We make drive units for automated guided vehicles and sell them through dealers to vehicle builders.
We need a steering drive wheel: one unit that carries, drives and steers its corner of the vehicle.

1. Load: 1,500 kg at rest and 700 kg running, with 0.3 g sideways in running turns.
2. Wheel diameter 200 mm. Traction power 750 W, steering power 200 W, both from 48 V; 24 V is also available.
3. At least 60 m/min, and at least 500 N of continuous pull.
4. Steering at least 110° each way from straight ahead, at 55°/s or more. It must turn on the spot all day at 700 kg and now and then at 1,500 kg.
5. If control fails, the steering must stop before it damages its leads. Straight ahead must still be known after a power loss.
6. With power off, it must hold at least 1,200 N at the tread.
7. It mounts under a plate up to 20 mm thick, with a 160 mm bore and twelve holes for M8 on a 178 mm circle. The plate offers nothing else below. Above it there is 200 mm of free height, and an M6 thread 430 mm from the steering axis.
8. Floor to underside of plate: 280 mm at most. Everything that turns below the plate stays within 200 mm of the steering axis.
9. It crosses 10 mm floor sills.
10. Mass 40 kg at most.
11. Dusty indoor floors, 5 to 40 °C.
12. A dealer must be able to change a worn tread with hand tools and a press, without opening the gearing.
13. 600 units a year, at a works cost of 2,000 euros or less.

We turn, mill, grind, cut gears, laser-cut, bend, weld and assemble. Regular suppliers do castings, forgings, extrusions, rubber and plastic moulding, heat treatment and plating, and we buy motors, gearboxes and bearings from stock.

# The design

**What the wheel has to withstand**

1. At rest the floor pushes up with 1,500 × 9.81 = 14.7 kN. Running, it is 6.9 kN up and 2.1 kN sideways at floor level.
2. Turning on the spot scrubs the tread. I estimate 85 N m at 700 kg and 180 N m at 1,500 kg, still to be tested.

**Fitting a motor beside a 200 mm wheel**

3. The height limit leaves 80 mm above the tread. The traction motor is 98 mm long from flange to end cap, so standing it on top would reach 298 mm before any gear is added, up into the bore that the leads need. Motor, wheel and brake therefore share the axle line.
4. A catalogue 750 W servo of about 130 mm and a two-stage gearbox of about 100 mm, starting at the wheel's side 35 mm out, would end 265 mm from the steering axis. The limit is 200. So the last gear stage goes inside the hub and the first close beside it, and the motor is built from a frameless stator and rotor in our own case. Its end corners sweep √(169² + 50²) = 176 mm.
5. An L-shaped housing carries the wheel from one side, which leaves the other side free for the motor. It is ductile iron, sand cast. At 600 a year a pattern costs less than jigging a weldment with an arch, a boss and a cable channel, and much less than milling from solid. Beside the cable window and behind the pockets, about 85 × 24 mm of leg remains. At rest it bends at 14.7 kN × 50 mm / 8,160 mm³ = 90 MPa. A running turn, with 2.1 kN at the floor some 195 mm below, comes to about the same. Common ductile iron yields at about 250 MPa; fatigue at the window's corners has still to be worked out.

**27.5 to 1 in and beside the hub**

6. With a fixed carrier, one mesh of 12 to 88 teeth gives only 7.3:1. Stepped planets add a second mesh on the same shafts: 60/12 × 88/16 = 27.5. At 3,000 r/min the wheel turns at 109 r/min, or 68.5 m/min. The pull is 2.4 N m × 27.5 × 0.94 / 0.1 m = 620 N.
7. The carrier is in two pieces, spindle and gear case, because the ring gear has to go on between them. Each carries one 61919 wheel bearing. Their 95 mm bore comes from the gears inside. Even at 1,500 kg and full speed they reach (33.8/7.36)³ million turns, about 14,800 h. A running turn puts 3.4 + 2.1 × 100/36 = 9.2 kN on one, against 33.5 kN static.
8. The sun sits on a slender 10 mm neck and centres itself between the planets. Its teeth run on into a loose socket in the rotor shaft, so no separate coupling is needed.
9. The spring-applied brake sits on the fast shaft, outside the leg. There 6 N m becomes 6 × 27.5 / 0.1 = 1,650 N at the tread. On the wheel itself it would need 120 N m.

**Steering without using the vehicle's space**

10. The plate offers only a bore and twelve holes, so the steering gearmotor rides with the wheel and walks its pinion round a fixed toothed ring. A steering shaft on the axis would block the way for the leads.
11. The ring is also the bearing: 40 balls of 10 mm on a 147 mm circle, with four-point contact. At rest each carries 14.7 kN / 40 / sin 45° = 520 N, and in a running turn the worst takes about twice that; the hardened race bears some 6 kN. The inner ring is 25.5 mm high and open in the middle for nine leads.
12. A bought 50:1 planetary gearbox and an open 100:18 spur pair give 277.8:1. The cost aim decides this: a stock 62 mm gearbox suffices, because 180 N m at the ring is only 32 N m at its shaft, against 40 rated. Output is 0.64 × 277.8 × 0.9 = 160 N m rated, at 65°/s.
13. The gearmotor hangs on an 8 mm bracket beside the leg. Its flange corners clear the tyre by 4 mm. The bracket's inside corner reaches an estimated 320 MPa at the 400 N m steering peak, close to S355's yield. If it gave way, the wheel would run unsteered under a loaded vehicle, so it is cut from S690 plate: 690 / 320 = 2.2 times to yield, for a dearer plate that is harder to drill. Turning all day at 85 N m swings the corner by ±68 MPa; the laser-cut edge's fatigue life must be calculated.
14. Control steers 130° each way. Switches trip at about 142°, and a steel lug meets the bracket at 150°. A battery-free multi-turn encoder keeps straight ahead.

**Tread, oil and leads**

15. The tread, a polyurethane rubber of 92 Shore A, is moulded on a separate steel rim, which is pressed on the hub, so a dealer changes rim and tread together.
16. One oil bath serves gears, needle bearings and wheel bearings. A weep hole in the leg lets oil that passes the brake-side seal drip out before it reaches the brake.
17. The leads run through a channel in the housing's top and a grommet on the steering axis. A free loop of about 510 mm then leads to a clip on the vehicle's M6 thread. At 130° the twist is 130/0.51 = 255° a metre, against 360 allowed for the fine-stranded leads.

**Making**

- Slewing gear, inner ring, ring gear, spindle (42CrMo4): turned, drilled or milled, and ground; teeth hobbed or broached; teeth and raceways induction hardened.
- Pinion, input shaft, planet shafts and wheels (16MnCr5): turned, cut, case hardened, ground.
- Gear case, hub, seal holders, rotor shaft, loading plug, pinion washer, stand rod (C45) and rim (S355): turned, with ground fits where needed. Striker (C45): milled.
- Housing (ductile iron): sand cast, milled, painted. Tyre (rubber): moulded on the rim.
- Steering bracket (S690), top plate (stainless 304), encoder cover (aluminium 5052): laser-cut flat.
- Motor case (aluminium 6063): extruded, sawn, bored. Flange and end cap (6061): turned and milled.
- Bought: steering motor and gearbox, traction stator and rotor, brake, encoders, bearings, balls, seals, switches, fasteners, leads and plugs.

**Assembly**

1. Dowel and screw the bracket to the housing; add gearmotor, pinion and switches.
2. Bolt on the spindle; fit input shaft, brake-side seal and planet shafts.
3. Slide on the wheel, built up with ring gear, tyred rim, bearings and seals.
4. Bolt on the gear case; press on the planet wheels.
5. Screw on the traction motor, already closed and bench-run; fill with oil; mount the brake.
6. Lay the leads, load the ball race, bolt on the ring, and fit top plate and grommet.

For a new tread, free the motor's leads and take off the brake and six spindle screws. Wheel, gearing and motor leave the housing as one, and the rim is pressed off.

**Check against the brief**

Any bigger traction motor is not yet in the model that follows. The buyer's answer about sills holds up its release.

| Need | Verdict |
|---|---|
| 1. Load | Met by calculation for bearings, and for the leg's yield but not yet its fatigue; set in the rubber after long standing at 1,500 kg to be tested |
| 2. Wheel, power, supply | Met: 200 mm, 750 W and 200 W at 48 V; brake on 24 V |
| 3. Speed, pull | Speed met: 68.5 m/min. Pull is 620 N by torque, but continuous only if the closed motor stays cool: its heat balance is still missing |
| 4. Steering | Met: 130° each way, 65°/s. 700 kg is within the rating. 1,500 kg takes 113 % of rated torque for a 4 s swing: short use only, to be tested |
| 5. Stops, memory | Memory met by the absolute encoder. The switches act through the steering drive; if that fails, only the lug stops it, at 150/0.51 = 294° a metre, within the leads' 360. Force of a full-speed blow on the hard stop to be calculated, then to be tested |
| 6. Holding | Met: 1,650 N |
| 7. Mounting | Met; the lead loop needs about 170 mm above the plate's underside, to be tried on a vehicle |
| 8. Room | Met: 249 mm high, 176 mm swept |
| 9. Sills | Clearance met on a new tread: 17 mm under the stand rod, which must come off before wear and sag take 7 mm, 27 mm under the gear case without it. Climbing from standstill missed: at 700 kg a square 10 mm edge takes 6.9 kN × 44 mm = 300 N m, against 155 N m at the motor's peak. Crossing with a run-up to be tested. Question to the buyer: may a vehicle that has stopped against a sill back off and take a run-up? If not, motor and gears must bear 300 / 155 = 1.9 times today's peak torque, which costs mass, money and length; whether they fit in the √(200² − 50²) − 169 = 24.6 mm left beyond the motor's end must be checked |
| 10. Mass | Met by estimate: 35 kg |
| 11. Dust, temperature | To be tested: bearings are sealed, but the steering teeth run open and may need a cover, and the closed traction motor must shed its heat at 40 °C |
| 12. Tread change | Removal met; to be tested: pressing a new rim home without sending the force through the wheel bearings. This takes a sleeve, not drawn yet, that reaches past the 146 mm gear case to the hub's 148 mm lip. The lip's chamfer leaves it less than 0.5 mm to bear on, so the lip and the rim's recess for it should grow |
| 13. Cost | Not costed: parts and hours must be added up before release; served by the cast housing, flat laser-cut plates, extruded case and stock steering gearmotor |

Weak spots, which stay open:

- The 4 mm between tyre and steering motor leaves little for tread bulge. Measure it under 1,500 kg; if it touches, the gearmotor must move round the ring.
- The traction power plug hangs on its leads until it is locked into the vehicle's socket. It needs a holder, which isn't in the model yet.

design.py (build123d, millimetres) builds the pieces and their assembly, and ends with product, the parts list, where each made piece names the folder of its shop programs. Its other words: bodies: what moves as one, the first standing still; joins: how the copies of a body hold; joints: a tree, each at 0 in the pose drawn; couples: gears, screws, belts and cables; cables: drawn only; order: each copy with the way it comes from, and how far; show: about six seconds of the product at work; stands: false if it is held, hung or bolted down; mounted: what a wall, door or bench holds; part_of: the larger machine; carries: the load of its use; yearly: how many are made in a year; spec: the ratings, loads, sizes and flows of such a product; drives: what moves each axis; tools: tool points with their payload; unit: two parts of one bought reducer or screw. Part 1 of 4:

FILE: design.py
"""Horizontal AGV steering drive wheel: 200 mm wheel, 750 W traction, 200 W steering, 1500 kg at rest."""
import math

from build123d import *


# ---- General
AXLE_Z = 100
EDGE, LEAD_IN = 0.5, 1  # chamfers
PILOT_PLAY, KEYED_PLAY = 0.04, 0.02  # off the spigot or shaft
SEAT, CUP_SEAT = 0.01, 0.03  # interference at pressed ball bearing rings and at needle cups
DRAFT = 1
PITCH = {3: 0.5, 4: 0.7, 5: 0.8, 6: 1, 8: 1.25}  # ISO coarse
CLEAR = {3: 3.4, 4: 4.5, 5: 5.5, 6: 6.6, 8: 9}
COUNTERBORE = {5: 9.5, 8: 14}
COUNTERSINK = 2.24  # ISO 10642 head over thread
KEYWAY, KEY_L = {4: (2.5, 1.8), 5: (3, 2.3), 6: (3.5, 2.8)}, 16  # DIN 6885: depth in the shaft and in the hub, by width
CIRCLIP_GROOVE, CIRCLIP_SLOT = {12: 11.5, 14: 13.4}, 1.1  # DIN 471
DOWEL_L, DOWEL_DEEP = 16, 8.5

# ---- Slewing ring
RING_Z, RING_W, RING_TURN, TOOTH_EDGE = 224, 25, 5, 1.5
STEER_MODULE, RING_TEETH, PINION_TEETH, STEER_THIN = 2, 100, 18, 0.1
RING_OD, RING_BORE = STEER_MODULE * (RING_TEETH + 2), 149
SPIGOT_D, SPIGOT_H = 160, 3.5
CHASSIS_PCD, CHASSIS_HOLES, CHASSIS_DEEP = 178, 12, 12  # M8
RACE_D, RACE_Z, BALL_D, BALLS = 147, 234, 10, 40
RACE_ARC, RACE_OFFSET = 5.3, 0.2  # a pointed arch, for four-point contact
BALL_STEP, SPACER_D, SPACER_L, SPACER_PLAY = 360 / BALLS, 8.4, 3, 0.05
INNER_Z, INNER_H, INNER_OD, INNER_BORE = 222, 25.5, 145, 98
RING_SEAL_ZS, RING_SEAL_W, RING_SEAL_ROOT = (3, 21.5), 2, 141
RING_SCREW_R, RING_SCREW_SINK = 61, 5.5  # low heads, so that 4.7 of steel stands between counterbore and raceway
RING_SCREW_ANGLES = [22.5 * k for k in range(16) if k % 8 != 4]  # none over the cable channel
RING_DOWEL_R, RING_DOWEL_ANGLE = 55, 11.25
PLUG_ANGLE, PLUG_D, PLUG_FROM, PLUG_TO, PLUG_PIN, PLUG_PIN_R, PLUG_PIN_DEEP = 100, 10.5, 50, 71, 4, 60, 22
NIPPLE_ANGLE, NIPPLE_R, NIPPLE_DEEP, GREASE_WAY = 79, 63, 12, 3  # in a bay of the top plate, where a gun reaches it
STRIKER_ANGLE, STRIKER_HALF, STRIKER_IN, STRIKER_OUT, STRIKER_T = 195, 15, 86.5, 100, 5
STRIKER_SCREW_R, STRIKER_SCREW_HALF, STRIKER_SINK, LUG_W, LUG_H = 91, 6, 5, 10, 9
STRIKER_PIN, STRIKER_PIN_R, STRIKER_PIN_HALF = (5, 12), 92, 11.5  # two take the hard stop's 4.6 kN; each shears at 8.8 kN
PLATE_T, PLATE_SCREW_R, PLATE_LOBE_R, PLATE_BAY_R, PLATE_HOLE, PLATE_THREAD = 3, 54, 8.5, 32, 42, 8.5
PLATE_ANGLES = range(30, 360, 60)
GROMMET_OD, GROMMET_BORE, GROMMET_LIP = 50, 36, 2.5
GROMMET_WEB, GROMMET_GRIP, LEAD_RISE = 4, 0.8, (0.2, -0.22, 1)
LEADS = {"red phase": (6, -7.3, 9.6), "yellow phase": (6, -9.2, 2.2), "black phase": (6, 0.4, 7.4), "traction encoder": (4, 8.2, 7.4), "steering power": (7, 2, -2.2),
         "steering encoder": (5.5, 9.6, 0.1), "brake": (4, 3.1, -9.4), "near switch": (3, -2.8, -6.6), "far switch": (3, 8.8, -6.8)}  # diameter, and place in the grommet
CHASSIS_T = 20  # the thickest vehicle plate that the leads are laid for
P_CLIP_OUT, P_CLIP_ACROSS, LEAD_TAIL = 430, -20, 70  # the leads' clip, from the steering axis; clip to plugs
LOOP_UPRIGHT = (14, -12, 70)  # from the grommet to where the free loop stands upright; nothing holds it there
P_CLIP_D, P_CLIP_W, P_CLIP_T, P_CLIP_BEND, P_CLIP_GAP = 18, 15, 1, 1.5, 0.2
P_CLIP_HOLE, P_CLIP_HOLE_X, P_CLIP_END = 6.4, 17, 24.5  # for the vehicle's M6 screw
LINER_T, LINER_W, LINER_LIP, LINER_RUN, LINER_ARC = 1.8, 17.4, 0.8, 7.8, 296

# ---- Housing
FACE_Y, BACK_Y, SEAT_Y = -70, -38, -36  # the mould parts at the leg's back
FACE_HALF, BACK_HALF, SHROUD_HALF, FLARE_Z, SHROUD_Z = 47, 55, 63, 145, 183
HEAD_R, HEAD_BLEND, ARCH_R, ARCH_BLEND, BOSS_R, BOSS_Y = 74, 2, 103, 5, 59.5, -44
FLANGE_R, FLANGE_Z, FLANGE_CAST_Z = 85, 213, 210
BRACKET_SEAT_X, SEAT_SCALLOP, SEAT_CUTTER = 65, (87, -63), (80, 10)  # a disc cutter runs along the shroud and dips in beside the leg
RELIEF_X, RELIEF_Y, RELIEF_Z, RELIEF_CORNER = 55.5, -33, 209, 8  # milled in the leg's flare, so that the bracket is screwed on next to the mesh
CAST_STOCK, CAST_HOLE, TOP_SPIGOT_H, RING_THREAD = 2.5, 32, 3, 15
POCKET_IN, POCKET_OUT, POCKET_TOP, POCKET_ARC, POCKET_DEEP, POCKET_CORNER, POCKET_BLEND = 18, 37, 203, 52, 8, 3, 2
WAY_W, WINDOW_Z, WINDOW_END, WINDOW_CORNER = 26, 189, -46, 5.5
CHANNEL_Z, CHANNEL_START, NOTCH_Y, NOTCH_Z, CHANNEL_CORNER = 209, -68, 42, 201, 8.5
AXLE_BORE, WEEP_D, WEEP_Y = 40, 4, -52  # oil that passes the seal drips out here, short of the brake

# ---- Steering drive; heights from the bracket's underside
PINION_ANGLE, STEER_CENTRES = -42, STEER_MODULE * (RING_TEETH + PINION_TEETH) / 2  # so that the flanges' corners clear the tyre by 4
BRACKET_T, BRACKET_NOSE, WING_HALF, BRACKET_IN, TONGUE_END, BRACKET_CORNER = 8, 33, 27, 86.5, 28, 2
BRACKET_Z = FLANGE_Z - BRACKET_T
BRACKET_BOLT_R, BRACKET_SCREW_ANGLES, BRACKET_DOWEL_ANGLES = 78, (-36, -10, 4, 22), (-24, 13)  # four M8 hold the peak tooth force by friction
BRACKET_HEEL_X, BRACKET_KNEE_Y = 49, -57  # its edge follows the leg
BRACKET_DOWEL_SEAT = 5.98  # in the housing, where the pins stay when the bracket comes off
SWITCH_HALF, SWITCH_R, SWITCH_SIZE, SWITCH_HOLES = 22, 89, (28, 10, 5), (17, 24)
GEARBOX_D, GEARBOX_SPIGOT, GEARBOX_NOSE, GEARBOX_PCD, GEARBOX_FLARE = 62, 42, 11, 52, 7
GEARBOX_FLANGE, GEARBOX_END, ADAPTOR_END, GREASE_PLUG_ANGLE = -7, -59, -68, -85
GEARBOX_RING, STAGE_RATIOS, STAGE_FACES, STAGE_PINS = 54, (10, 5), ((-48.5, -41.5), (-36.5, -25.5)), (5, 6)
GEARBOX_BEARING_ZS, CLAMP_D, CLAMP_ZS, CLAMP_SCREW_X, CLAMP_GRIP = (-4, -7), 30, (-64.5, -57.5), 10.5, 5
OUTPUT_BEARING, OUTPUT_CUP_W, SERVO_BEARING = (20, 37, 12), 9, (15, 28, 7)  # 32904, back to back; 6902
SPLINE_D, SPLINE_MODULE, SPLINE_TEETH, SPLINE_PLAY = 16, 0.8, 18, 0.08  # DIN 5480, free on its flanks so that the pilot centres
PINION_Z, PINION_HUB_D, PINION_HUB_H, PINION_W, PINION_RECESS = 13, 26, 7, 19, 23
WASHER_D, WASHER_T = 18, 4
SERVO_W, SERVO_CORNERS, SERVO_NOTCH, SERVO_PCD, SERVO_SPIGOT, SERVO_SHAFT = 60, 80, 10, 70, 50, 14
SERVO_FLANGE, SERVO_BACK, SERVO_END = -74, -116, -130
SERVO_STACK, SERVO_BEARING_ZS = (-99, -83), (-75, -114)
CABLE_BOX, CABLE_BOX_Z, SERVO_CABLE_XS = (30, 11, 18), -127, (-1, 7)
ROD_D, ROD_L, ROD_OFFSET, ROD_THREAD = 12, 58, 15, 8

# ---- Wheel and traction gear; stations along the axle from the wheel's centre
WHEEL_D, WHEEL_W, TYRE_EDGE, RIM_OD, RIM_BORE = 200, 70, 4, 163, 143
RIM_GROOVES, RIM_GROOVE_W, RIM_GROOVE_DEEP = range(-24, 25, 12), 4, 1.5  # they key the tread
RIM_PRESS, HUB_END, HUB_LIP_D, HUB_LIP_W, HUB_LAND = 0.09, 32, 148, 3, 9
HOLDER_D, HOLDER_FACE, HOLDER_PRESS = 142.5, 34.5, 0.05
WHEEL_BEARING, WHEEL_SEAL, END_FLOAT, WHEEL_BEARING_PRESS = (95, 130, 18), (105, 120, 7), 0.2, 0.03  # 61919
INPUT_BEARING, MOTOR_BEARINGS = (17, 35, 10), ((25, 47, 12), (20, 42, 12))  # 6003; 6005, 6004
INPUT_WAVE, MOTOR_WAVE = (29, 34.6, 0.4, 1.7), (35, 41.6, 0.5, 2)  # bore, outside, sheet, working height
BRAKE_SEAL, MOTOR_SEAL, SEAL_LEAD_IN = (15, 26, 7), (22, 35, 7), 2
INNER_NEEDLE, OUTER_NEEDLE = (12, 16, 10), (14, 20, 12)  # HK1210, HK1412
MODULE, SUN_TEETH, PLANET_TEETH, STEP_TEETH, ANNULUS_TEETH = 1, 12, 60, 16, 88  # 27.5 : 1
SUN_SHIFT, STEP_SHIFT, TOOTH_THIN = 0.4, 0.3, 0.05
PLANET_R, PLANET_ANGLES, PLANET_TIMING = MODULE * (SUN_TEETH + PLANET_TEETH) / 2, (30, 150, 270), 3
ANNULUS_OD, ANNULUS_W, ANNULUS_PRESS, ANNULUS_KEY = 122, 16, 0.06, 6
ANNULUS_STOP, ANNULUS_STOP_D, ANNULUS_REBATE = -6, 116, 114  # it is pressed up to a lip in the hub
SHOULDER = HUB_LAND + WHEEL_BEARING[2] + END_FLOAT / 2
SPINDLE_END, NOSE_D, STEP_POCKET, SHAFT_WAY, NEEDLE_DEEP = -44, 82, 21, 23, 11.5
SPINDLE_SCREW_R, SPINDLE_SCREW_SINK, SPINDLE_THREAD, SPINDLE_DOWEL_R = 34, 8.5, 17, 36
CASE_SCREW_R, CASE_SCREW_SINK, CASE_THREAD, CASE_DOWEL_R, DOWEL_ANGLE = 32, 8.5, 14, 34, 90
SPINDLE_SCREW_ANGLES, CASE_SCREW_ANGLES = range(0, 360, 60), [a + side * 42 for a in PLANET_ANGLES for side in (-1, 1)]
CASE_PILOT, CASE_PILOT_Z, CASE_OD, CASE_BACK, CASE_FLOOR, CASE_END = 40, 6, 146, 36.5, 41, 55
CASE_RECESS, CASE_LAND, LOBE_D, CASE_MIDDLE, CASE_WAY, JOURNAL_WAY = 136, 53, 64, 60, 30, 15
SUMP_W, OIL_WAY_D, OIL_WAY_R = 24, 4, 43
PORT_Z, PORT_D, PORT_PITCH, PORT_THREAD = 46, 8, 1, 11
PORTS = {"drain": (90, 26), "level": (6, 16), "filler": (330, 46)}  # angle from +x downward, and depth
BEARING_ZS = (-29, -4)  # of the input shaft, both in the spindle's bore
INPUT_ENDS, INPUT_BODY, QUILL_D, QUILL_Z, SUN_Z, BRAKE_KEY_Z = (-94, 63), 20, 10, 7, 41, -82.5
PLANET_ENDS, STEP_HALF, PLANET_Z, PLANET_W, PLANET_BORE, SHIM_T = (-19.5, 61), 8.4, 41.5, 10, 12, 0.5
PLANET_HUB_D, PLANET_HUB_L, PLANET_PRESS, PULLER_R, PULLER_ANGLES = 22, 17, 0.02, 19, (90, 270)

# ---- Traction motor
MOTOR_W, MOTOR_FLAT, MOTOR_CORNER, MOTOR_HOLLOW = 100, 30, ((44, 31), (41, 38)), 3.5
MOTOR_BACK, MOTOR_END = 161, 169
MOTOR_FRONT, FLANGE_TOP, FLANGE_STEP, TIE_THREAD = 71, 61, 108, 9  # the tie screws' threads are blind
SIDE_RIBS, TOP_RIBS, RIB_DEEP = (10, 5.4, 2.4), ((20.5, 24, 27.5), 1.8), 3  # grooves: count, pitch, width; places, width
MOTOR_BORE, MOTOR_PILOT, MOTOR_PILOT_H, MOTOR_PLAY, TIE_R, TIE_SINK = 82.6, 86, 4, 0.1, 49, 5
STATOR_D, STATOR_BORE, STATOR_Z, STACK, WINDING, STATOR_SHRINK = 85, 63, 88, 23, 5.5, 0.09  # still 0.02 tight when 70 K warmer
ROTOR_BORE, ROTOR_OVER, AIR_GAP, ROTOR_BODIES, ROTOR_COLLAR = 51, 2, 0.6, (30, 26), 55
ROTOR_ENDS, MOTOR_BEARING_ZS, DISC_Z, DISC_H, DISC_STUB, DISC_THREAD = (54, 157.5), (65, 138), 154.5, 5, 10, 10
SOCKET_BORE, SOCKET_END, SOCKET_PLAY, CHIP_ROOM = 12.5, 65, 0.15, (16, 3)
COVER_SCREW_R, COVER_THREAD = 62, 10  # the screws pass the motor's corners
COVER_SCREW_ANGLES = [a + side * 48 for a in PLANET_ANGLES for side in (-1, 1)]
FLANGE_RELIEF, FLANGE_BOSS, FLANGE_BEVEL, RING_RELIEF, SEAL_LAND, HUB_POCKET = 88, 56, 4, 41, 28, (25, 62)
ORING, ORING_INSIDE, ORING_GROOVE = (138, 1.5), 137.4, (2.1, 1.15)  # 23 % squeeze
SCREW_ORING, SCREW_ORING_SEAT, RIM_GAP = (6, 1.5), 9.5, 0.1  # the flange seats under its screws, and its rim stands off
CAP_HUB, CAP_PILOT, CAP_PILOT_H, HALL_WAY_R, HALL_ANGLE = 66, 84, 1.5, 25, 90
ENCODER_ROOM, ENCODER_Z, ENCODER_POST_R, ENCODER_POST_H, ENCODER_THREAD, ENCODER_ANGLES = 58, 154, 25, 8, 5, (0, 180)
LID_D, LID_T, LID_SCREW_R, LID_ANGLES, LID_THREAD = 74, 1.5, 33, (30, 150, 270), 6
ENCODER_LEAD_X, ENCODER_LEAD_Z, ENCODER_LEAD_HOLE, LEAD_BUSH_H = -18, 165, 5, 1.5
TERMINALS, BUSH_H, NUT_H, LUG_T, LUG_L, LOCK_WASHER_T = ((-13, 127), (0, 155), (13, 127)), 3, 4.7, 1, 21.8, 0.5

# ---- Brake
BRAKE_D, BRAKE_BORE, BRAKE_END, BRAKE_FLANGE_D, BRAKE_PLATE, BRAKE_R = 84, 33.5, -113.5, 91, -74, 36.5
BAND_D, BAND_END, BRAKE_ACCESS = 86, -92.5, 3.5
DISC_D, ARMATURE_Z, MAGNET_Z, BRAKE_GAP, BRAKE_SHAFT, BRAKE_HUB = 62, -82, -89, 0.2, 14, (-91.5, -73.5)
BRAKE_COIL, BRAKE_SPRING_DEEP, BRAKE_THREAD, BRAKE_SPLINE = (42, 62, 18), 14, 10, (1.25, 22)
BRAKE_SCREW_ANGLES, BRAKE_SPACER_ANGLES, BRAKE_SPRING_ANGLES = (90, 210, 330), (30, 150, 270), range(0, 360, 60)

# ---- Worked out
STEER_SWING = 130  # each way from straight ahead, where the striker lies opposite the pinion
STRAIGHT_AHEAD = RING_TURN + STRIKER_ANGLE - 180 - PINION_ANGLE
STEER_RATIO = math.prod(STAGE_RATIOS) * RING_TEETH / PINION_TEETH
TRACTION_RATIO = PLANET_TEETH / SUN_TEETH * ANNULUS_TEETH / STEP_TEETH
UP, DOWN = (Align.CENTER, Align.CENTER, Align.MIN), (Align.CENTER, Align.CENTER, Align.MAX)
AXLE = Plane(origin=(0, 0, AXLE_Z), x_dir=(1, 0, 0), z_dir=(0, 1, 0))


def polar(r, angle, *z):
    return (r * math.cos(math.radians(angle)), r * math.sin(math.radians(angle)), *z)


def ring_of(r, angles, z, turned_over=False):
    return [Pos(*polar(r, a, z)) * Rot(180 * turned_over, 0, 0) for a in angles]


def radial(angle, r, z):
    """A place on a radius, with its z axis pointing along it."""
    return Plane(origin=polar(r, angle, z), x_dir=(0, 0, 1), z_dir=polar(1, angle, 0)).location


def chamfered(profile):
    """A turned outline of (diameter, z) corners; a third number chamfers that corner."""
    out = []
    for k, (d, z, *size) in enumerate(profile):
        for other in (profile[k - 1], profile[(k + 1) % len(profile)]) if size else ():
            part = size[0] / math.hypot((other[0] - d) / 2, other[1] - z)
            out.append((d + (other[0] - d) * part, z + (other[1] - z) * part))
        out += [] if size else [(d, z)]
    return out


def half_section(profile):
    with BuildSketch(Plane.XZ) as section:
        Polygon(*[(d / 2, z) for d, z in chamfered(profile)], align=None)
    return section.sketch


def drill(d, deep):
    Cylinder(d / 2, deep, align=DOWN, mode=Mode.SUBTRACT)


def dowel_hole(d, deep):
    drill(d, deep)
    Cone(d / 2, d / 2 + 0.3, 0.3, align=DOWN, mode=Mode.SUBTRACT)


def tap(m, deep):
    """A blind thread, drilled two pitches deeper."""
    drill(m, deep)
    drill(m - PITCH[m], deep + 2 * PITCH[m])


def counterbore(m, sink, deep):
    drill(CLEAR[m], deep)
    drill(COUNTERBORE[m], sink)


def countersink(m, deep):
    drill(CLEAR[m], deep)
    Cone(0, COUNTERSINK * m / 2, COUNTERSINK * m / 2, align=DOWN, mode=Mode.SUBTRACT)


def key_seat(shaft, wide, z):
    """The floor of a shaft's keyway, which faces +x."""
    return radial(0, shaft / 2 - KEYWAY[wide][0], z)


def shaft_keyway(shaft, wide, z):
    with BuildSketch(Plane(key_seat(shaft, wide, z))) as slot:
        SlotOverall(KEY_L, wide)
    return slot.sketch


def keyed_bore(d, wide, z=0):
    with BuildSketch(Plane.XY.offset(z)) as bore:
        Circle(d / 2)
        Rectangle(d / 2 + KEYWAY[wide][1], wide, align=(Align.MIN, Align.CENTER))
    return bore.sketch


def flank(module, teeth, shift, thin, root=1.25, tip=1.2, steps=2):
    """(radius, half angle) up one 20 degree involute flank. The tip stands beyond the blank, which cuts it off."""
    pitch, pressure = module * teeth / 2, math.radians(20)
    base, involute = pitch * math.cos(pressure), lambda a: math.tan(a) - a
    half = (module * (math.pi / 2 + 2 * shift * math.tan(pressure)) - thin) / (2 * pitch) + involute(pressure)
    low, high = pitch + module * (shift - root), pitch + module * (shift + tip)
    radii = [max(low, base) + (high - max(low, base)) * k / steps for k in range(steps + 1)]
    return [(low, math.degrees(half))] * (low < base) + [(r, math.degrees(half - involute(math.acos(min(base / r, 1))))) for r in radii]


def gear_outline(module, teeth, shift, thin, z=0, root=1.25, tip=1.1):
    """A spur gear with a tooth on +x."""
    side, edges = flank(module, teeth, shift, thin, root, tip), []
    for k in range(teeth):
        at = 360 * k / teeth
        rise, fall = ([polar(r, at + way * a, z) for r, a in side] for way in (-1, 1))
        for points in (rise, fall):
            edges += [Edge.make_three_point_arc(*points[-3:])] + [Edge.make_line(*points[:2])] * (len(points) > 3)
        edges += [Edge.make_line(rise[-1], fall[-1]), Edge.make_line(fall[0], polar(side[0][0], at + 360 / teeth - side[0][1], z))]
    return Face(Wire(edges))


def spline_corners(in_hub):
    """DIN 5480 at 30 degrees, with straight flanks"""
    root, middle, tip = (SPLINE_D / 2 - depth * SPLINE_MODULE for depth in (1.1, 0.55, 0 if in_hub else 0.1))
    half = lambda r: 90 / SPLINE_TEETH + math.degrees(((middle - r) * math.tan(math.radians(30)) + SPLINE_PLAY / 2 * in_hub) / r)
    return [polar(r, 360 * k / SPLINE_TEETH + way * half(r)) for k in range(SPLINE_TEETH) for way, r in ((-1, root), (-1, tip), (1, tip), (1, root))]


def spline_outline(z, in_hub=False):
    with BuildSketch(Plane.XY.offset(z)) as outline:
        Polygon(*spline_corners(in_hub), align=None)
    return outline.sketch


def tip_diameter(module, teeth, shift=0):
    return module * (teeth + 2 + 2 * shift)


def raceway(z, way):
    """The arch that the balls run in: way is 1 in the outer ring, -1 in the inner."""
    with BuildSketch(Plane.XZ) as arch:
        with Locations((RACE_D / 2 - way * RACE_OFFSET, z - RACE_OFFSET)):
            Circle(RACE_ARC)
        with Locations((RACE_D / 2 - way * RACE_OFFSET, z + RACE_OFFSET)):
            Circle(RACE_ARC, mode=Mode.INTERSECT)
    return arch.sketch


# ======== Slewing ring
SLEWING_GEAR = [(RING_BORE, 0, LEAD_IN), (RING_OD, 0, TOOTH_EDGE), (RING_OD, RING_W, TOOTH_EDGE), (SPIGOT_D, RING_W),
                (SPIGOT_D, RING_W + SPIGOT_H, LEAD_IN), (RING_BORE, RING_W + SPIGOT_H, EDGE)]
STRIKER_SCREW_ANGLES = (STRIKER_ANGLE - STRIKER_SCREW_HALF, STRIKER_ANGLE + STRIKER_SCREW_HALF)
STRIKER_PIN_ANGLES = (STRIKER_ANGLE - STRIKER_PIN_HALF, STRIKER_ANGLE + STRIKER_PIN_HALF)
STRIKER_PIN_DEEP = STRIKER_PIN[1] - STRIKER_T + EDGE


def make_slewing_gear():
    with BuildPart() as gear:
        revolve(half_section(SLEWING_GEAR), Axis.Z)
        revolve(raceway(RACE_Z - RING_Z, 1), Axis.Z, mode=Mode.SUBTRACT)
        with Locations((0, 0, RING_W)), PolarLocations(CHASSIS_PCD / 2, CHASSIS_HOLES):
            tap(8, CHASSIS_DEEP)
        with Locations(ring_of(STRIKER_SCREW_R, STRIKER_SCREW_ANGLES, RING_W)):
            counterbore(5, STRIKER_SINK, RING_W)
        with Locations(ring_of(STRIKER_PIN_R, STRIKER_PIN_ANGLES, 0, True)):
            dowel_hole(STRIKER_PIN[0], STRIKER_PIN_DEEP)
        extrude(gear_outline(STEER_MODULE, RING_TEETH, 0, STEER_THIN, -1), RING_W + SPIGOT_H + 2, dir=(0, 0, 1), mode=Mode.INTERSECT)
    return gear.part


INNER_RING = [(INNER_BORE, 0, LEAD_IN), (INNER_OD, 0, EDGE), (INNER_OD, INNER_H, EDGE), (INNER_BORE, INNER_H, EDGE)]


def make_inner_ring():
    race = RACE_Z - INNER_Z
    with BuildPart() as ring:
        revolve(half_section(INNER_RING), Axis.Z)
        revolve(raceway(race, -1), Axis.Z, mode=Mode.SUBTRACT)
        for z in RING_SEAL_ZS:
            groove = [(RING_SEAL_ROOT, z), (RING_BORE, z), (RING_BORE, z + RING_SEAL_W), (RING_SEAL_ROOT, z + RING_SEAL_W)]
            revolve(half_section(groove), Axis.Z, mode=Mode.SUBTRACT)
        with Locations(ring_of(RING_SCREW_R, RING_SCREW_ANGLES, INNER_H)):
            counterbore(8, RING_SCREW_SINK, INNER_H)
        with Locations(ring_of(PLATE_SCREW_R, PLATE_ANGLES, INNER_H)):
            tap(4, PLATE_THREAD)
        with Locations(radial(PLUG_ANGLE, INNER_OD / 2, race)):  # the balls go in here
            drill(PLUG_D, (INNER_OD - INNER_BORE) / 2 + 1)
        with Locations(ring_of(PLUG_PIN_R, [PLUG_ANGLE], 0, True)):
            dowel_hole(PLUG_PIN, PLUG_PIN_DEEP)
        with Locations(ring_of(RING_DOWEL_R, [RING_DOWEL_ANGLE], 0, True)):
            dowel_hole(6, DOWEL_DEEP)
        with Locations(polar(NIPPLE_R, NIPPLE_ANGLE, INNER_H)):
            tap(6, NIPPLE_DEEP)
        with Locations(radial(NIPPLE_ANGLE, INNER_OD / 2, race)):
            drill(GREASE_WAY, INNER_OD / 2 - NIPPLE_R)
    return ring.part


LOADING_PLUG = [(0, PLUG_FROM), (PLUG_D - PILOT_PLAY, PLUG_FROM, EDGE), (PLUG_D - PILOT_PLAY, PLUG_TO), (0, PLUG_TO)]


def make_loading_plug():
    with BuildPart() as plug:
        revolve(half_section(LOADING_PLUG), Axis.Z)
        with Locations((0, 0, RACE_D / 2)):  # its share of the raceway, relieved so that it takes no load
            Cylinder(RACE_ARC, PLUG_D, rotation=(90, 0, 0), mode=Mode.SUBTRACT)
        with Locations((0, 0, PLUG_PIN_R)):
            Cylinder(PLUG_PIN / 2, PLUG_D, rotation=(0, 90, 0), mode=Mode.SUBTRACT)
    return plug.part


def sector(r_in, r_out, half):
    with BuildSketch() as arc:
        with BuildLine():
            ThreePointArc(polar(r_out, -half), (r_out, 0), polar(r_out, half))
            Line(polar(r_out, half), polar(r_in, half))
            ThreePointArc(polar(r_in, half), (r_in, 0), polar(r_in, -half))
            Line(polar(r_in, -half), polar(r_out, -half))
        make_face()
        fillet(arc.vertices(), LEAD_IN)
    return arc.sketch


def make_striker():
    """The limit switches see its ends; the lug is the hard stop. It is drawn lug upward."""
    with BuildPart() as striker:
        extrude(sector(STRIKER_IN, STRIKER_OUT, STRIKER_HALF), STRIKER_T + LUG_H, dir=(0, 0, 1))
        with Locations([(STRIKER_IN, side * (LUG_W + STRIKER_OUT) / 2, STRIKER_T) for side in (-1, 1)]):
            Box(STRIKER_OUT, STRIKER_OUT, LUG_H, align=UP, mode=Mode.SUBTRACT)
        with Locations(ring_of(STRIKER_SCREW_R, (-STRIKER_SCREW_HALF, STRIKER_SCREW_HALF), STRIKER_T)):
            drill(5, STRIKER_T)
        with Locations(ring_of(STRIKER_PIN_R, (-STRIKER_PIN_HALF, STRIKER_PIN_HALF), 0, True)):
            dowel_hole(STRIKER_PIN[0], STRIKER_T)
    return striker.part


def make_top_plate():
    across = PLATE_SCREW_R * math.sin(math.radians(30))
    bay = PLATE_SCREW_R * math.cos(math.radians(30)) + math.sqrt((PLATE_LOBE_R + PLATE_BAY_R) ** 2 - across**2)

    def touch(lobe, side):
        centre = Vector(polar(PLATE_SCREW_R, lobe))
        return centre + (Vector(polar(bay, lobe + side * 30)) - centre).normalized() * PLATE_LOBE_R

    with BuildPart() as plate:
        with BuildSketch():
            with BuildLine():
                for a in PLATE_ANGLES:
                    ThreePointArc(touch(a, -1), polar(PLATE_SCREW_R + PLATE_LOBE_R, a), touch(a, 1))
                    ThreePointArc(touch(a, 1), polar(bay - PLATE_BAY_R, a + 30), touch(a + 60, -1))
            make_face()
            Circle(PLATE_HOLE / 2, mode=Mode.SUBTRACT)
            with Locations(ring_of(PLATE_SCREW_R, PLATE_ANGLES, 0)):
                Circle(CLEAR[4] / 2, mode=Mode.SUBTRACT)
        extrude(amount=PLATE_T, dir=(0, 0, 1))
    return plate.part


# ======== Housing
def leg_section(y, half, shoulder):
    with BuildSketch(Plane.XZ.offset(-y)) as section:
        with BuildLine():
            ThreePointArc((-half, AXLE_Z), (0, AXLE_Z - half), (half, AXLE_Z))
            for side in (-1, 1):
                Line((side * half, AXLE_Z), (side * half, FLARE_Z))
                TangentArc((side * half, FLARE_Z), (side * shoulder, SHROUD_Z), tangent=(0, 1))
                Line((side * shoulder, SHROUD_Z), (side * shoulder, FLANGE_Z + 2))
            Line((-shoulder, FLANGE_Z + 2), (shoulder, FLANGE_Z + 2))
        make_face()
    return section.sketch


def pocket_section(y, grow):
    """The right-hand pocket in the leg's face."""
    with BuildSketch(Plane.XZ.offset(-y)) as section:
        with Locations((POCKET_IN - grow, AXLE_Z)):
            Rectangle(POCKET_OUT - POCKET_IN + 2 * grow, POCKET_TOP - AXLE_Z + grow, align=Align.MIN)
        with Locations((0, AXLE_Z)):
            Circle(POCKET_ARC - grow, mode=Mode.SUBTRACT)
        fillet(section.vertices(), POCKET_CORNER + grow)
    return section.sketch


def housing_casting():
    """The housing as it is cast, with stock on its top, its face and its seat."""
    slope, far = math.tan(math.radians(DRAFT)), FLANGE_R + CAST_STOCK
    back, front, top = far - BACK_Y, far + BACK_Y, INNER_Z + TOP_SPIGOT_H + CAST_STOCK + 1
    face, taper = FACE_Y - CAST_STOCK, CAST_STOCK * (BACK_HALF - FACE_HALF) / (BACK_Y - FACE_Y)
    with BuildPart() as slab:  # the round flange is milled from this
        with BuildSketch(Plane.XY.offset(FLANGE_CAST_Z)):
            with BuildLine():
                ThreePointArc((far, 0), (0, far), (-far, 0))
                ThreePointArc(polar(far, -45), (0, -far), polar(far, -135))
                for side in (-1, 1):
                    Polyline((side * far, 0), (side * (far + 1), BACK_Y), polar(side * far, -side * 45))
            make_face()
        extrude(amount=top - FLANGE_CAST_Z, dir=(0, 0, 1))
        with BuildSketch(Plane.YZ):
            Polygon((BACK_Y, FLANGE_CAST_Z), (far + 1, FLANGE_CAST_Z + slope * (back + 1)), (far + 1, top - slope * (back + 1)), (BACK_Y, top),
                    (-far - 1, top - slope * (front + 1)), (-far - 1, FLANGE_CAST_Z + slope * (front + 1)), align=None)
        extrude(amount=far + 2, both=True, mode=Mode.INTERSECT)
    with BuildPart() as shroud:  # arches over the tyre
        with BuildSketch(Plane.XY.offset(FLARE_Z)):
            half = SHROUD_HALF - slope * back
            Polygon((SHROUD_HALF, BACK_Y), (half, far), (-half, far), (-SHROUD_HALF, BACK_Y), align=None)
            Circle(HEAD_R, mode=Mode.INTERSECT)
        extrude(amount=FLANGE_Z + 2 - FLARE_Z, dir=(0, 0, 1))
        with BuildSketch(Plane.XY.offset(AXLE_Z)) as room:
            Polygon((0, BACK_Y), (ARCH_R, BACK_Y), (ARCH_R + slope * back, far), (0, far), align=None)
            fillet(room.vertices().group_by(Axis.Y)[0].sort_by(Axis.X)[-1], ARCH_BLEND)
        revolve(axis=Axis(AXLE.origin, AXLE.z_dir), mode=Mode.SUBTRACT)
    with BuildPart() as pocket:
        loft([pocket_section(face, 0.1), pocket_section(FACE_Y + POCKET_DEEP, -0.3)], ruled=True)
        fillet(pocket.faces().sort_by(Axis.Y)[-1].edges(), POCKET_BLEND)
        mirror(about=Plane.YZ)
    with BuildPart() as casting:
        loft([leg_section(BACK_Y, BACK_HALF, SHROUD_HALF), leg_section(face, FACE_HALF - taper, FACE_HALF - taper + 0.1)], ruled=True)
        add([shroud.part, slab.part])
        under_flange = casting.edges().filter_by_position(Axis.Z, FLANGE_CAST_Z, FLANGE_Z).filter_by_position(Axis.Y, BACK_Y + 1, HEAD_R)
        fillet(under_flange.filter_by_position(Axis.X, -SHROUD_HALF, SHROUD_HALF), HEAD_BLEND)
        with BuildSketch(Plane.XY.offset(AXLE_Z)):  # the boss that shields the wheel's seal, and the hole through it
            Polygon((0, BOSS_Y), (BACK_HALF - 3, BOSS_Y), (BOSS_R - 0.2, BACK_Y - 2.5), (BOSS_R, BACK_Y), (BOSS_R - 0.2, SEAT_Y + CAST_STOCK), (0, SEAT_Y + CAST_STOCK), align=None)
        revolve(axis=Axis(AXLE.origin, AXLE.z_dir))
        with BuildSketch(Plane.XY.offset(AXLE_Z)):
            Polygon((0, face), (CAST_HOLE / 2 + 1.5, face), (CAST_HOLE / 2, BACK_Y), (CAST_HOLE / 2 + 0.3, SEAT_Y + CAST_STOCK), (0, SEAT_Y + CAST_STOCK), align=None)
        revolve(axis=Axis(AXLE.origin, AXLE.z_dir), mode=Mode.SUBTRACT)
        add(pocket.part, mode=Mode.SUBTRACT)
    return casting.part


def make_housing():
    wide, top = 2 * FLANGE_R + 20, INNER_Z + TOP_SPIGOT_H
    with BuildPart() as housing:
        add(housing_casting())
        spigot = INNER_BORE - PILOT_PLAY
        revolve(half_section([(0, 0), (wide, 0), (wide, FLANGE_CAST_Z - 1), (2 * FLANGE_R, FLANGE_CAST_Z - 1), (2 * FLANGE_R, INNER_Z, EDGE),
                              (spigot, INNER_Z), (spigot, top, EDGE), (0, top)]), Axis.Z, mode=Mode.INTERSECT)
        with Locations((0, FACE_Y, FLANGE_Z)):  # the face
            Box(wide, wide, wide, align=(Align.CENTER, Align.MAX, Align.MAX), mode=Mode.SUBTRACT)
        with Locations((BRACKET_SEAT_X, 0, FLANGE_Z)):  # the bracket's seat
            Box(wide, wide, SEAT_CUTTER[1], align=(Align.MIN, Align.CENTER, Align.MAX), mode=Mode.SUBTRACT)
        with Locations((*SEAT_SCALLOP, FLANGE_Z)):
            drill(*SEAT_CUTTER)
        with BuildSketch(Plane.XZ.offset(-FACE_Y)), Locations((RELIEF_X, RELIEF_Z)):
            RectangleRounded(FLANGE_R, RELIEF_Z - FLARE_Z + RELIEF_CORNER, RELIEF_CORNER, align=(Align.MIN, Align.MAX))
        extrude(amount=FACE_Y - RELIEF_Y, mode=Mode.SUBTRACT)
        with Locations(AXLE.offset(SEAT_Y)):  # the spindle's seat
            Cylinder(BOSS_R + 1, 2 * CAST_STOCK, align=UP, mode=Mode.SUBTRACT)
            drill(AXLE_BORE, SEAT_Y - FACE_Y)
            Cone(AXLE_BORE / 2, AXLE_BORE / 2 + EDGE, EDGE, align=DOWN, mode=Mode.SUBTRACT)
            with Locations(polar(SPINDLE_DOWEL_R, DOWEL_ANGLE)):
                dowel_hole(6, DOWEL_DEEP)
        with Locations(AXLE.offset(FACE_Y)):
            Cone(AXLE_BORE / 2 + EDGE, AXLE_BORE / 2, EDGE, align=UP, mode=Mode.SUBTRACT)
            with Locations(ring_of(SPINDLE_SCREW_R, SPINDLE_SCREW_ANGLES, 0, True)):
                counterbore(8, SPINDLE_SCREW_SINK, SEAT_Y - FACE_Y)
            with Locations(ring_of(BRAKE_R, BRAKE_SCREW_ANGLES, 0, True)):
                tap(4, BRAKE_THREAD)
        with Locations((0, WEEP_Y, AXLE_Z)):
            drill(WEEP_D, BOSS_R)
        with BuildSketch(Plane.XZ.offset(-FACE_Y)) as window:  # the cables' way: a window, a channel and a notch
            with Locations((0, WINDOW_Z)):
                Rectangle(WAY_W, FLANGE_Z - WINDOW_Z, align=(Align.CENTER, Align.MIN))
            fillet(window.vertices(), WINDOW_CORNER)
        extrude(amount=FACE_Y - WINDOW_END, mode=Mode.SUBTRACT)
        for start, floor in ((CHANNEL_START, CHANNEL_Z), (NOTCH_Y, NOTCH_Z)):
            with BuildSketch(Plane.XY.offset(floor)):
                with Locations((0, start)):
                    RectangleRounded(WAY_W, wide, CHANNEL_CORNER, align=(Align.CENTER, Align.MIN))
            extrude(amount=top - floor, mode=Mode.SUBTRACT)
        with Locations(ring_of(RING_SCREW_R, RING_SCREW_ANGLES, INNER_Z)):
            tap(8, RING_THREAD)
        with Locations(ring_of(RING_DOWEL_R, [RING_DOWEL_ANGLE], INNER_Z)):
            dowel_hole(6, DOWEL_DEEP)
        for d, angles in ((8, BRACKET_SCREW_ANGLES), (BRACKET_DOWEL_SEAT, BRACKET_DOWEL_ANGLES)):
            with Locations(ring_of(BRACKET_BOLT_R, angles, INNER_Z)):
                drill(d, INNER_Z - FLANGE_Z)
    return housing.part


# ======== Steering drive
PINION_AT = polar(STEER_CENTRES, PINION_ANGLE)
SWITCH_ANGLES = (PINION_ANGLE - SWITCH_HALF, PINION_ANGLE + SWITCH_HALF)
SWITCH_SCREWS = [polar(SWITCH_R + x, a) for a in SWITCH_ANGLES for x in SWITCH_HOLES]
GEARBOX_SCREWS = [tuple(Vector(PINION_AT) + polar(GEARBOX_PCD / 2, PINION_ANGLE + a))[:2] for a in range(45, 360, 90)]


def make_steering_bracket():
    wing_a, wing_b, edge = PINION_ANGLE - WING_HALF, PINION_ANGLE + WING_HALF, BRACKET_SEAT_X + EDGE
    chord = 2 * STEER_CENTRES * math.sin(math.radians(WING_HALF / 2))
    tangent = 90 + WING_HALF / 2 - math.degrees(math.acos(BRACKET_NOSE / chord))
    nose = [Vector(PINION_AT) + polar(BRACKET_NOSE, PINION_ANGLE + side * tangent) for side in (-1, 0, 1)]
    heel, tongue = (BRACKET_HEEL_X, -math.sqrt(BRACKET_IN**2 - BRACKET_HEEL_X**2)), polar(FLANGE_R, TONGUE_END)
    with BuildPart() as bracket:
        with BuildSketch() as plan:
            with BuildLine():
                Polyline(polar(BRACKET_IN, wing_a), polar(STEER_CENTRES, wing_a), nose[0])
                ThreePointArc(*nose)
                Polyline(nose[2], polar(STEER_CENTRES, wing_b), polar(FLANGE_R, wing_b))
                RadiusArc(polar(FLANGE_R, wing_b), tongue, -FLANGE_R)
                Polyline(tongue, (edge, tongue[1]), (edge, BACK_Y - EDGE), (RELIEF_X + EDGE, BACK_Y - EDGE), (RELIEF_X + EDGE, BRACKET_KNEE_Y), heel)
                RadiusArc(heel, polar(BRACKET_IN, wing_a), BRACKET_IN)
            make_face()
            fillet([v for v in plan.vertices() if (Vector(v) - PINION_AT).length > BRACKET_NOSE + 0.01], BRACKET_CORNER)
        extrude(amount=BRACKET_T, dir=(0, 0, 1))
        with Locations((0, 0, BRACKET_T)):
            with Locations(PINION_AT):
                drill(GEARBOX_SPIGOT, BRACKET_T)
            with Locations(GEARBOX_SCREWS):
                drill(CLEAR[5], BRACKET_T)
            with Locations(SWITCH_SCREWS):
                drill(3, BRACKET_T)
            with Locations(ring_of(BRACKET_BOLT_R, BRACKET_SCREW_ANGLES, 0)):
                drill(CLEAR[8], BRACKET_T)
            with Locations(ring_of(BRACKET_BOLT_R, BRACKET_DOWEL_ANGLES, 0)):
                dowel_hole(6, BRACKET_T)
    return bracket.part


PINION_H, PINION_OD = PINION_HUB_H + PINION_W, tip_diameter(STEER_MODULE, PINION_TEETH)
PINION_PILOT, SPLINE_BORE = OUTPUT_BEARING[0], SPLINE_D - 2 * SPLINE_MODULE
PINION = [(PINION_PILOT, 0, EDGE), (PINION_HUB_D, 0, EDGE), (PINION_HUB_D, PINION_HUB_H), (PINION_OD, PINION_HUB_H, EDGE), (PINION_OD, PINION_H, LEAD_IN),
          (PINION_RECESS, PINION_H, EDGE), (PINION_RECESS, PINION_H - WASHER_T), (SPLINE_BORE, PINION_H - WASHER_T), (SPLINE_BORE, PINION_HUB_H, EDGE), (PINION_PILOT, PINION_HUB_H)]


def make_pinion():
    """The ground pilot centres it; the spline takes the 72 N m peak at 70 MPa."""
    with BuildPart() as pinion:
        revolve(half_section(PINION), Axis.Z)
        extrude(gear_outline(STEER_MODULE, PINION_TEETH, 0, STEER_THIN), PINION_H, dir=(0, 0, 1), mode=Mode.INTERSECT)
        extrude(spline_outline(0, in_hub=True), PINION_H, mode=Mode.SUBTRACT)
    return pinion.part


PINION_WASHER = [(0, 0), (WASHER_D, 0), (WASHER_D, WASHER_T, EDGE), (0, WASHER_T)]


def make_pinion_washer():
    with BuildPart() as washer:
        revolve(half_section(PINION_WASHER), Axis.Z)
        with Locations((0, 0, WASHER_T)):
            countersink(5, WASHER_T)
    return washer.part


ROD_RELIEF = (4.6, 2)  # diameter and width, behind the M6 thread
STAND_ROD = [(0, -ROD_L), (ROD_D, -ROD_L, LEAD_IN), (ROD_D, 0, EDGE), (6, 0), (6, ROD_THREAD, 0.7), (0, ROD_THREAD)]


def make_stand_rod():
    """Keeps the unit from falling over while it is off the vehicle."""
    with BuildPart() as rod:
        revolve(half_section(STAND_ROD), Axis.Z)
        revolve(half_section([(ROD_RELIEF[0], 0), (7, 0), (7, ROD_RELIEF[1]), (ROD_RELIEF[0], ROD_RELIEF[1])]), Axis.Z, mode=Mode.SUBTRACT)
    return rod.part


# ======== Wheel
HALF, HUB_STOP, HUB_OD, HUB_SEAT = WHEEL_W / 2, HUB_END - HUB_LIP_W, RIM_BORE + RIM_PRESS, WHEEL_BEARING[1] - WHEEL_BEARING_PRESS
RIM = [(RIM_BORE, -HALF, LEAD_IN), (RIM_OD, -HALF), (RIM_OD, HALF), (HUB_LIP_D + 1, HALF, EDGE), (HUB_LIP_D + 1, HUB_STOP), (RIM_BORE, HUB_STOP, LEAD_IN)]
# The outer rings turn under the load, so their seats are ground tight; the rim closes them further, which the C4 clearance allows for.
# The inner rings stand still under a load that always points one way, so they slide on g6 seats.
HUB = [(HUB_SEAT, -HUB_END, EDGE), (HUB_OD, -HUB_END, EDGE), (HUB_OD, HUB_STOP), (HUB_LIP_D, HUB_STOP), (HUB_LIP_D, HUB_END, EDGE), (HUB_SEAT, HUB_END, EDGE), (HUB_SEAT, HUB_LAND),
       (ANNULUS_OD, HUB_LAND, EDGE), (ANNULUS_OD, ANNULUS_STOP), (ANNULUS_STOP_D, ANNULUS_STOP), (ANNULUS_STOP_D, -HUB_LAND, EDGE), (HUB_SEAT, -HUB_LAND)]
HOLDER_END, HOLDER_SEAT = HUB_LAND + WHEEL_BEARING[2] + END_FLOAT, HUB_SEAT + HOLDER_PRESS
SEAL_HOLDER = [(WHEEL_SEAL[1], HOLDER_END, 0.3), (HOLDER_SEAT, HOLDER_END, EDGE), (HOLDER_SEAT, HUB_END), (HOLDER_D, HUB_END), (HOLDER_D, HOLDER_FACE, 0.3), (WHEEL_SEAL[1], HOLDER_FACE, EDGE)]
ANNULUS_BORE, ANNULUS_SEAT = MODULE * (ANNULUS_TEETH - 2 + 2 * STEP_SHIFT), ANNULUS_OD + ANNULUS_PRESS
RING_GEAR = [(ANNULUS_BORE, -ANNULUS_W / 2, EDGE), (ANNULUS_REBATE, -ANNULUS_W / 2, EDGE), (ANNULUS_REBATE, ANNULUS_STOP), (ANNULUS_SEAT, ANNULUS_STOP, EDGE),
             (ANNULUS_SEAT, ANNULUS_W / 2, EDGE), (ANNULUS_BORE, ANNULUS_W / 2, EDGE)]


def rim_grooves(mode):
    for z in RIM_GROOVES:
        tube(RIM_OD - 2 * RIM_GROOVE_DEEP, RIM_OD + 1, z - RIM_GROOVE_W / 2, z + RIM_GROOVE_W / 2, mode)


def make_tyre():
    with BuildPart() as tyre:
        with BuildSketch(Plane.XZ) as section:
            with Locations((RIM_OD / 2, 0)):
                Rectangle((WHEEL_D - RIM_OD) / 2, WHEEL_W, align=(Align.MIN, Align.CENTER))
            fillet(section.vertices().group_by(Axis.X)[-1], TYRE_EDGE)
        revolve(axis=Axis.Z)
        rim_grooves(Mode.ADD)
    return tyre.part


def make_rim():
    """Its outside is left bare of zinc, and is grit blasted and primed for the tread."""
    with BuildPart() as rim:
        revolve(half_section(RIM), Axis.Z)
        rim_grooves(Mode.SUBTRACT)
    return rim.part


def make_hub():
    with BuildPart() as hub:
        revolve(half_section(HUB), Axis.Z)
        Box(ANNULUS_OD / 2 + KEYWAY[ANNULUS_KEY][1], ANNULUS_KEY, 2 * HUB_LAND, align=(Align.MIN, Align.CENTER, Align.CENTER), mode=Mode.SUBTRACT)
    return hub.part


def make_seal_holder():
    """The wheel's bright face; it is pressed into the hub behind the bearing, with sealant."""
    with BuildPart() as holder:
        revolve(half_section(SEAL_HOLDER), Axis.Z)
    return holder.part


def annulus_teeth(z):
    return gear_outline(MODULE, ANNULUS_TEETH, STEP_SHIFT, -TOOTH_THIN, z, root=1.1, tip=1.25)


def make_ring_gear():
    with BuildPart() as gear:
        revolve(half_section(RING_GEAR), Axis.Z)
        with Locations(key_seat(ANNULUS_OD, ANNULUS_KEY, 0)):
            Box(ANNULUS_W, ANNULUS_KEY, ANNULUS_KEY, align=UP, mode=Mode.SUBTRACT)
        extrude(annulus_teeth(-ANNULUS_W), 2 * ANNULUS_W, dir=(0, 0, 1), mode=Mode.SUBTRACT)
    return gear.part


# ======== Planet carrier and gears
# The input bearings are pressed on their shaft and slide in this H7 seat; a wave washer on its floor holds them against the gear case's pilot.
INPUT_SEAT, INPUT_FLOOR, WHEEL_JOURNAL = INPUT_BEARING[1], BEARING_ZS[0] - INPUT_WAVE[3], WHEEL_BEARING[0] - KEYED_PLAY
INNER_CUP_SEAT, OUTER_CUP_SEAT = INNER_NEEDLE[1] - CUP_SEAT, OUTER_NEEDLE[1] - CUP_SEAT

SPINDLE = [(BRAKE_SEAL[1], SPINDLE_END, EDGE), (AXLE_BORE - PILOT_PLAY, SPINDLE_END, EDGE), (AXLE_BORE - PILOT_PLAY, SEAT_Y), (WHEEL_SEAL[0], SEAT_Y, EDGE),
           (WHEEL_SEAL[0], -SHOULDER, LEAD_IN), (WHEEL_JOURNAL, -SHOULDER), (WHEEL_JOURNAL, -HUB_LAND, EDGE), (NOSE_D, -HUB_LAND), (NOSE_D, HUB_LAND, EDGE),
           (CASE_PILOT, HUB_LAND, EDGE), (CASE_PILOT, CASE_PILOT_Z - EDGE), (INPUT_SEAT, CASE_PILOT_Z - EDGE, LEAD_IN), (INPUT_SEAT, INPUT_FLOOR),
           (SHAFT_WAY, INPUT_FLOOR), (SHAFT_WAY, SPINDLE_END + BRAKE_SEAL[2] + EDGE), (BRAKE_SEAL[1], SPINDLE_END + BRAKE_SEAL[2] + EDGE)]


def make_spindle():
    """The half of the fixed planet carrier that is bolted to the housing."""
    with BuildPart() as spindle:
        revolve(half_section(SPINDLE), Axis.Z)
        with Locations(ring_of(PLANET_R, PLANET_ANGLES, HUB_LAND)):
            drill(STEP_POCKET, 2 * HUB_LAND)
        with Locations(ring_of(PLANET_R, PLANET_ANGLES, -HUB_LAND)):
            dowel_hole(INNER_CUP_SEAT, NEEDLE_DEEP)
        with Locations(ring_of(CASE_SCREW_R, CASE_SCREW_ANGLES, HUB_LAND)):
            tap(8, CASE_THREAD)
        with Locations(ring_of(SPINDLE_SCREW_R, SPINDLE_SCREW_ANGLES, SEAT_Y, True)):
            tap(8, SPINDLE_THREAD)
        with Locations(ring_of(CASE_DOWEL_R, [DOWEL_ANGLE], HUB_LAND) + ring_of(SPINDLE_DOWEL_R, [DOWEL_ANGLE], SEAT_Y, True)):
            dowel_hole(6, DOWEL_DEEP)
    return spindle.part


GEAR_CASE = [(CASE_WAY, CASE_PILOT_Z, EDGE), (CASE_PILOT - PILOT_PLAY, CASE_PILOT_Z, EDGE), (CASE_PILOT - PILOT_PLAY, HUB_LAND), (WHEEL_JOURNAL, HUB_LAND, EDGE),
             (WHEEL_JOURNAL, SHOULDER), (WHEEL_SEAL[0], SHOULDER, LEAD_IN), (WHEEL_SEAL[0], CASE_BACK), (CASE_OD, CASE_BACK, EDGE), (CASE_OD, CASE_END, EDGE),
             (CASE_RECESS, CASE_END, EDGE), (CASE_RECESS, CASE_LAND), (CASE_MIDDLE, CASE_LAND), (CASE_MIDDLE, CASE_FLOOR), (CASE_WAY, CASE_FLOOR)]
LOW_PLANET = polar(PLANET_R, PLANET_ANGLES[0])
SUMP_FLOOR, PORT_PLACES = LOW_PLANET[1] + LOBE_D / 2, {name: radial(angle, CASE_OD / 2, PORT_Z) for name, (angle, _) in PORTS.items()}


def make_gear_case():
    """The carrier's other half: it holds the second wheel bearing, the planet wheels and the motor.
    Gears, needles and wheel bearings share one bath: about 70 ml of ISO VG 150 gear oil, filled under the breather until it shows at the level plug."""
    with BuildPart() as case:
        revolve(half_section(GEAR_CASE), Axis.Z)
        with Locations(ring_of(PLANET_R, PLANET_ANGLES, CASE_LAND)):
            drill(LOBE_D, CASE_LAND - CASE_FLOOR)
        with Locations((0, SUMP_FLOOR, CASE_FLOOR)):  # the sump joins the two lower rooms
            Box(2 * LOW_PLANET[0], SUMP_W, CASE_LAND - CASE_FLOOR, align=(Align.CENTER, Align.MAX, Align.MIN), mode=Mode.SUBTRACT)
        with Locations((0, OIL_WAY_R, CASE_FLOOR)):  # from there to the ring gear
            drill(OIL_WAY_D, CASE_FLOOR - HUB_LAND)
        for name, (_, deep) in PORTS.items():
            with Locations(PORT_PLACES[name]):
                drill(PORT_D, PORT_THREAD)
                drill(PORT_D - PORT_PITCH, deep)
        with Locations(ring_of(PLANET_R, PLANET_ANGLES, CASE_FLOOR)):
            dowel_hole(OUTER_CUP_SEAT, OUTER_NEEDLE[2] + LEAD_IN)
            drill(JOURNAL_WAY, CASE_FLOOR - HUB_LAND)
        with Locations(ring_of(CASE_SCREW_R, CASE_SCREW_ANGLES, CASE_FLOOR)):
            counterbore(8, CASE_SCREW_SINK, CASE_FLOOR - HUB_LAND)
        with Locations(ring_of(COVER_SCREW_R, COVER_SCREW_ANGLES, CASE_LAND)):
            tap(5, COVER_THREAD)
        with Locations(ring_of(CASE_DOWEL_R, [DOWEL_ANGLE], HUB_LAND, True)):
            dowel_hole(6, DOWEL_DEEP)
    return case.part


def circlip_groove(d, z):
    return [(CIRCLIP_GROOVE[d], z), (d + 1, z), (d + 1, z + CIRCLIP_SLOT), (CIRCLIP_GROOVE[d], z + CIRCLIP_SLOT)]


SUN_OD, STEP_OD, PLANET_OD = tip_diameter(MODULE, SUN_TEETH, SUN_SHIFT), tip_diameter(MODULE, STEP_TEETH, STEP_SHIFT), tip_diameter(MODULE, PLANET_TEETH, -SUN_SHIFT)
JOURNAL, JOURNAL_FROM, BODY_FROM = INPUT_BEARING[0] + SEAT, BEARING_ZS[0] - 2, BEARING_ZS[0] + INPUT_BEARING[2]
BRAKE_SEAT, BRAKE_CLIP_ZS, CONE_Z = BRAKE_SHAFT - KEYED_PLAY, (BRAKE_HUB[0] - CIRCLIP_SLOT, BRAKE_HUB[1]), BRAKE_HUB[1] + 3
INPUT_SHAFT = [(0, INPUT_ENDS[0]), (BRAKE_SEAT, INPUT_ENDS[0], 0.3), (BRAKE_SEAT, CONE_Z), (BRAKE_SEAL[0], CONE_Z + SEAL_LEAD_IN), (BRAKE_SEAL[0], JOURNAL_FROM),
               (JOURNAL, JOURNAL_FROM, EDGE), (JOURNAL, BODY_FROM), (INPUT_BODY, BODY_FROM, EDGE), (INPUT_BODY, BEARING_ZS[1], EDGE), (JOURNAL, BEARING_ZS[1]),
               (JOURNAL, QUILL_Z, EDGE), (QUILL_D, QUILL_Z), (QUILL_D, SUN_Z), (SUN_OD, SUN_Z), (SUN_OD, INPUT_ENDS[1], LEAD_IN), (0, INPUT_ENDS[1])]


def make_input_shaft():
    """From the brake to the motor. The sun is cut on a slender overhung end, so that it centres itself between the planets; its teeth run on as the motor's spline.
    The bearings pass over the seal's track without touching it."""
    with BuildPart() as shaft:
        revolve(half_section(INPUT_SHAFT), Axis.Z)
        for z in BRAKE_CLIP_ZS:
            revolve(half_section(circlip_groove(BRAKE_SHAFT, z)), Axis.Z, mode=Mode.SUBTRACT)
        with BuildSketch(Plane.XY.offset(SUN_Z)):
            Circle(SUN_OD)
            add(gear_outline(MODULE, SUN_TEETH, SUN_SHIFT, TOOTH_THIN), mode=Mode.SUBTRACT)
        extrude(amount=INPUT_ENDS[1] - SUN_Z, mode=Mode.SUBTRACT)
        extrude(shaft_keyway(BRAKE_SHAFT, 5, BRAKE_KEY_Z), 5, mode=Mode.SUBTRACT)
    return shaft.part


PLANET_SEAT, PLANET_KEY_Z, PLANET_CLIP_Z = PLANET_BORE + PLANET_PRESS, PLANET_Z + PLANET_HUB_L / 2, PLANET_Z + PLANET_HUB_L
PLANET_SHAFT = [(0, PLANET_ENDS[0]), (INNER_NEEDLE[0], PLANET_ENDS[0], EDGE), (INNER_NEEDLE[0], -STEP_HALF), (STEP_OD, -STEP_HALF, EDGE), (STEP_OD, STEP_HALF, EDGE),
                (OUTER_NEEDLE[0], STEP_HALF), (OUTER_NEEDLE[0], PLANET_Z, 0.3), (PLANET_SEAT, PLANET_Z), (PLANET_SEAT, PLANET_ENDS[1], 0.3), (0, PLANET_ENDS[1])]
PLANET_WHEEL = [(PLANET_BORE, 0, EDGE), (PLANET_OD, 0, 0.3), (PLANET_OD, PLANET_W, 0.3), (PLANET_HUB_D, PLANET_W), (PLANET_HUB_D, PLANET_HUB_L, EDGE), (PLANET_BORE, PLANET_HUB_L, 0.3)]


def make_planet_shaft():
    """The small step of a planet. Its keyway lines up with a tooth, as does the wheel's, which times the three alike."""
    with BuildPart() as shaft:
        revolve(half_section(PLANET_SHAFT), Axis.Z)
        revolve(half_section(circlip_groove(PLANET_BORE, PLANET_CLIP_Z)), Axis.Z, mode=Mode.SUBTRACT)
        extrude(gear_outline(MODULE, STEP_TEETH, STEP_SHIFT, TOOTH_THIN), PLANET_ENDS[1], both=True, mode=Mode.INTERSECT)
        extrude(shaft_keyway(PLANET_BORE, 4, PLANET_KEY_Z), 4, mode=Mode.SUBTRACT)
    return shaft.part


def make_planet_wheel():
    """Pressed on warm. The fit holds three times the 10 N m of a brake stop; the key times it, and alone would bear that at 80 MPa."""
    with BuildPart() as wheel:
        revolve(half_section(PLANET_WHEEL), Axis.Z)
        extrude(keyed_bore(PLANET_BORE, 4), PLANET_HUB_L, mode=Mode.SUBTRACT)
        with Locations(ring_of(PULLER_R, PULLER_ANGLES, PLANET_W)):  # M5, for a puller
            drill(5, PLANET_W)
        extrude(gear_outline(MODULE, PLANET_TEETH, -SUN_SHIFT, TOOTH_THIN, -1), PLANET_HUB_L + 2, dir=(0, 0, 1), mode=Mode.INTERSECT)
    return wheel.part


# ======== Traction motor
FRONT_BEARING, REAR_BEARING = MOTOR_BEARINGS
TIE_ANGLES, FRONT_END, SEAL_END = range(45, 360, 90), MOTOR_BEARING_ZS[0] + FRONT_BEARING[2], CASE_END + MOTOR_SEAL[2] + EDGE
FLANGE_RIM = CASE_END + RIM_GAP
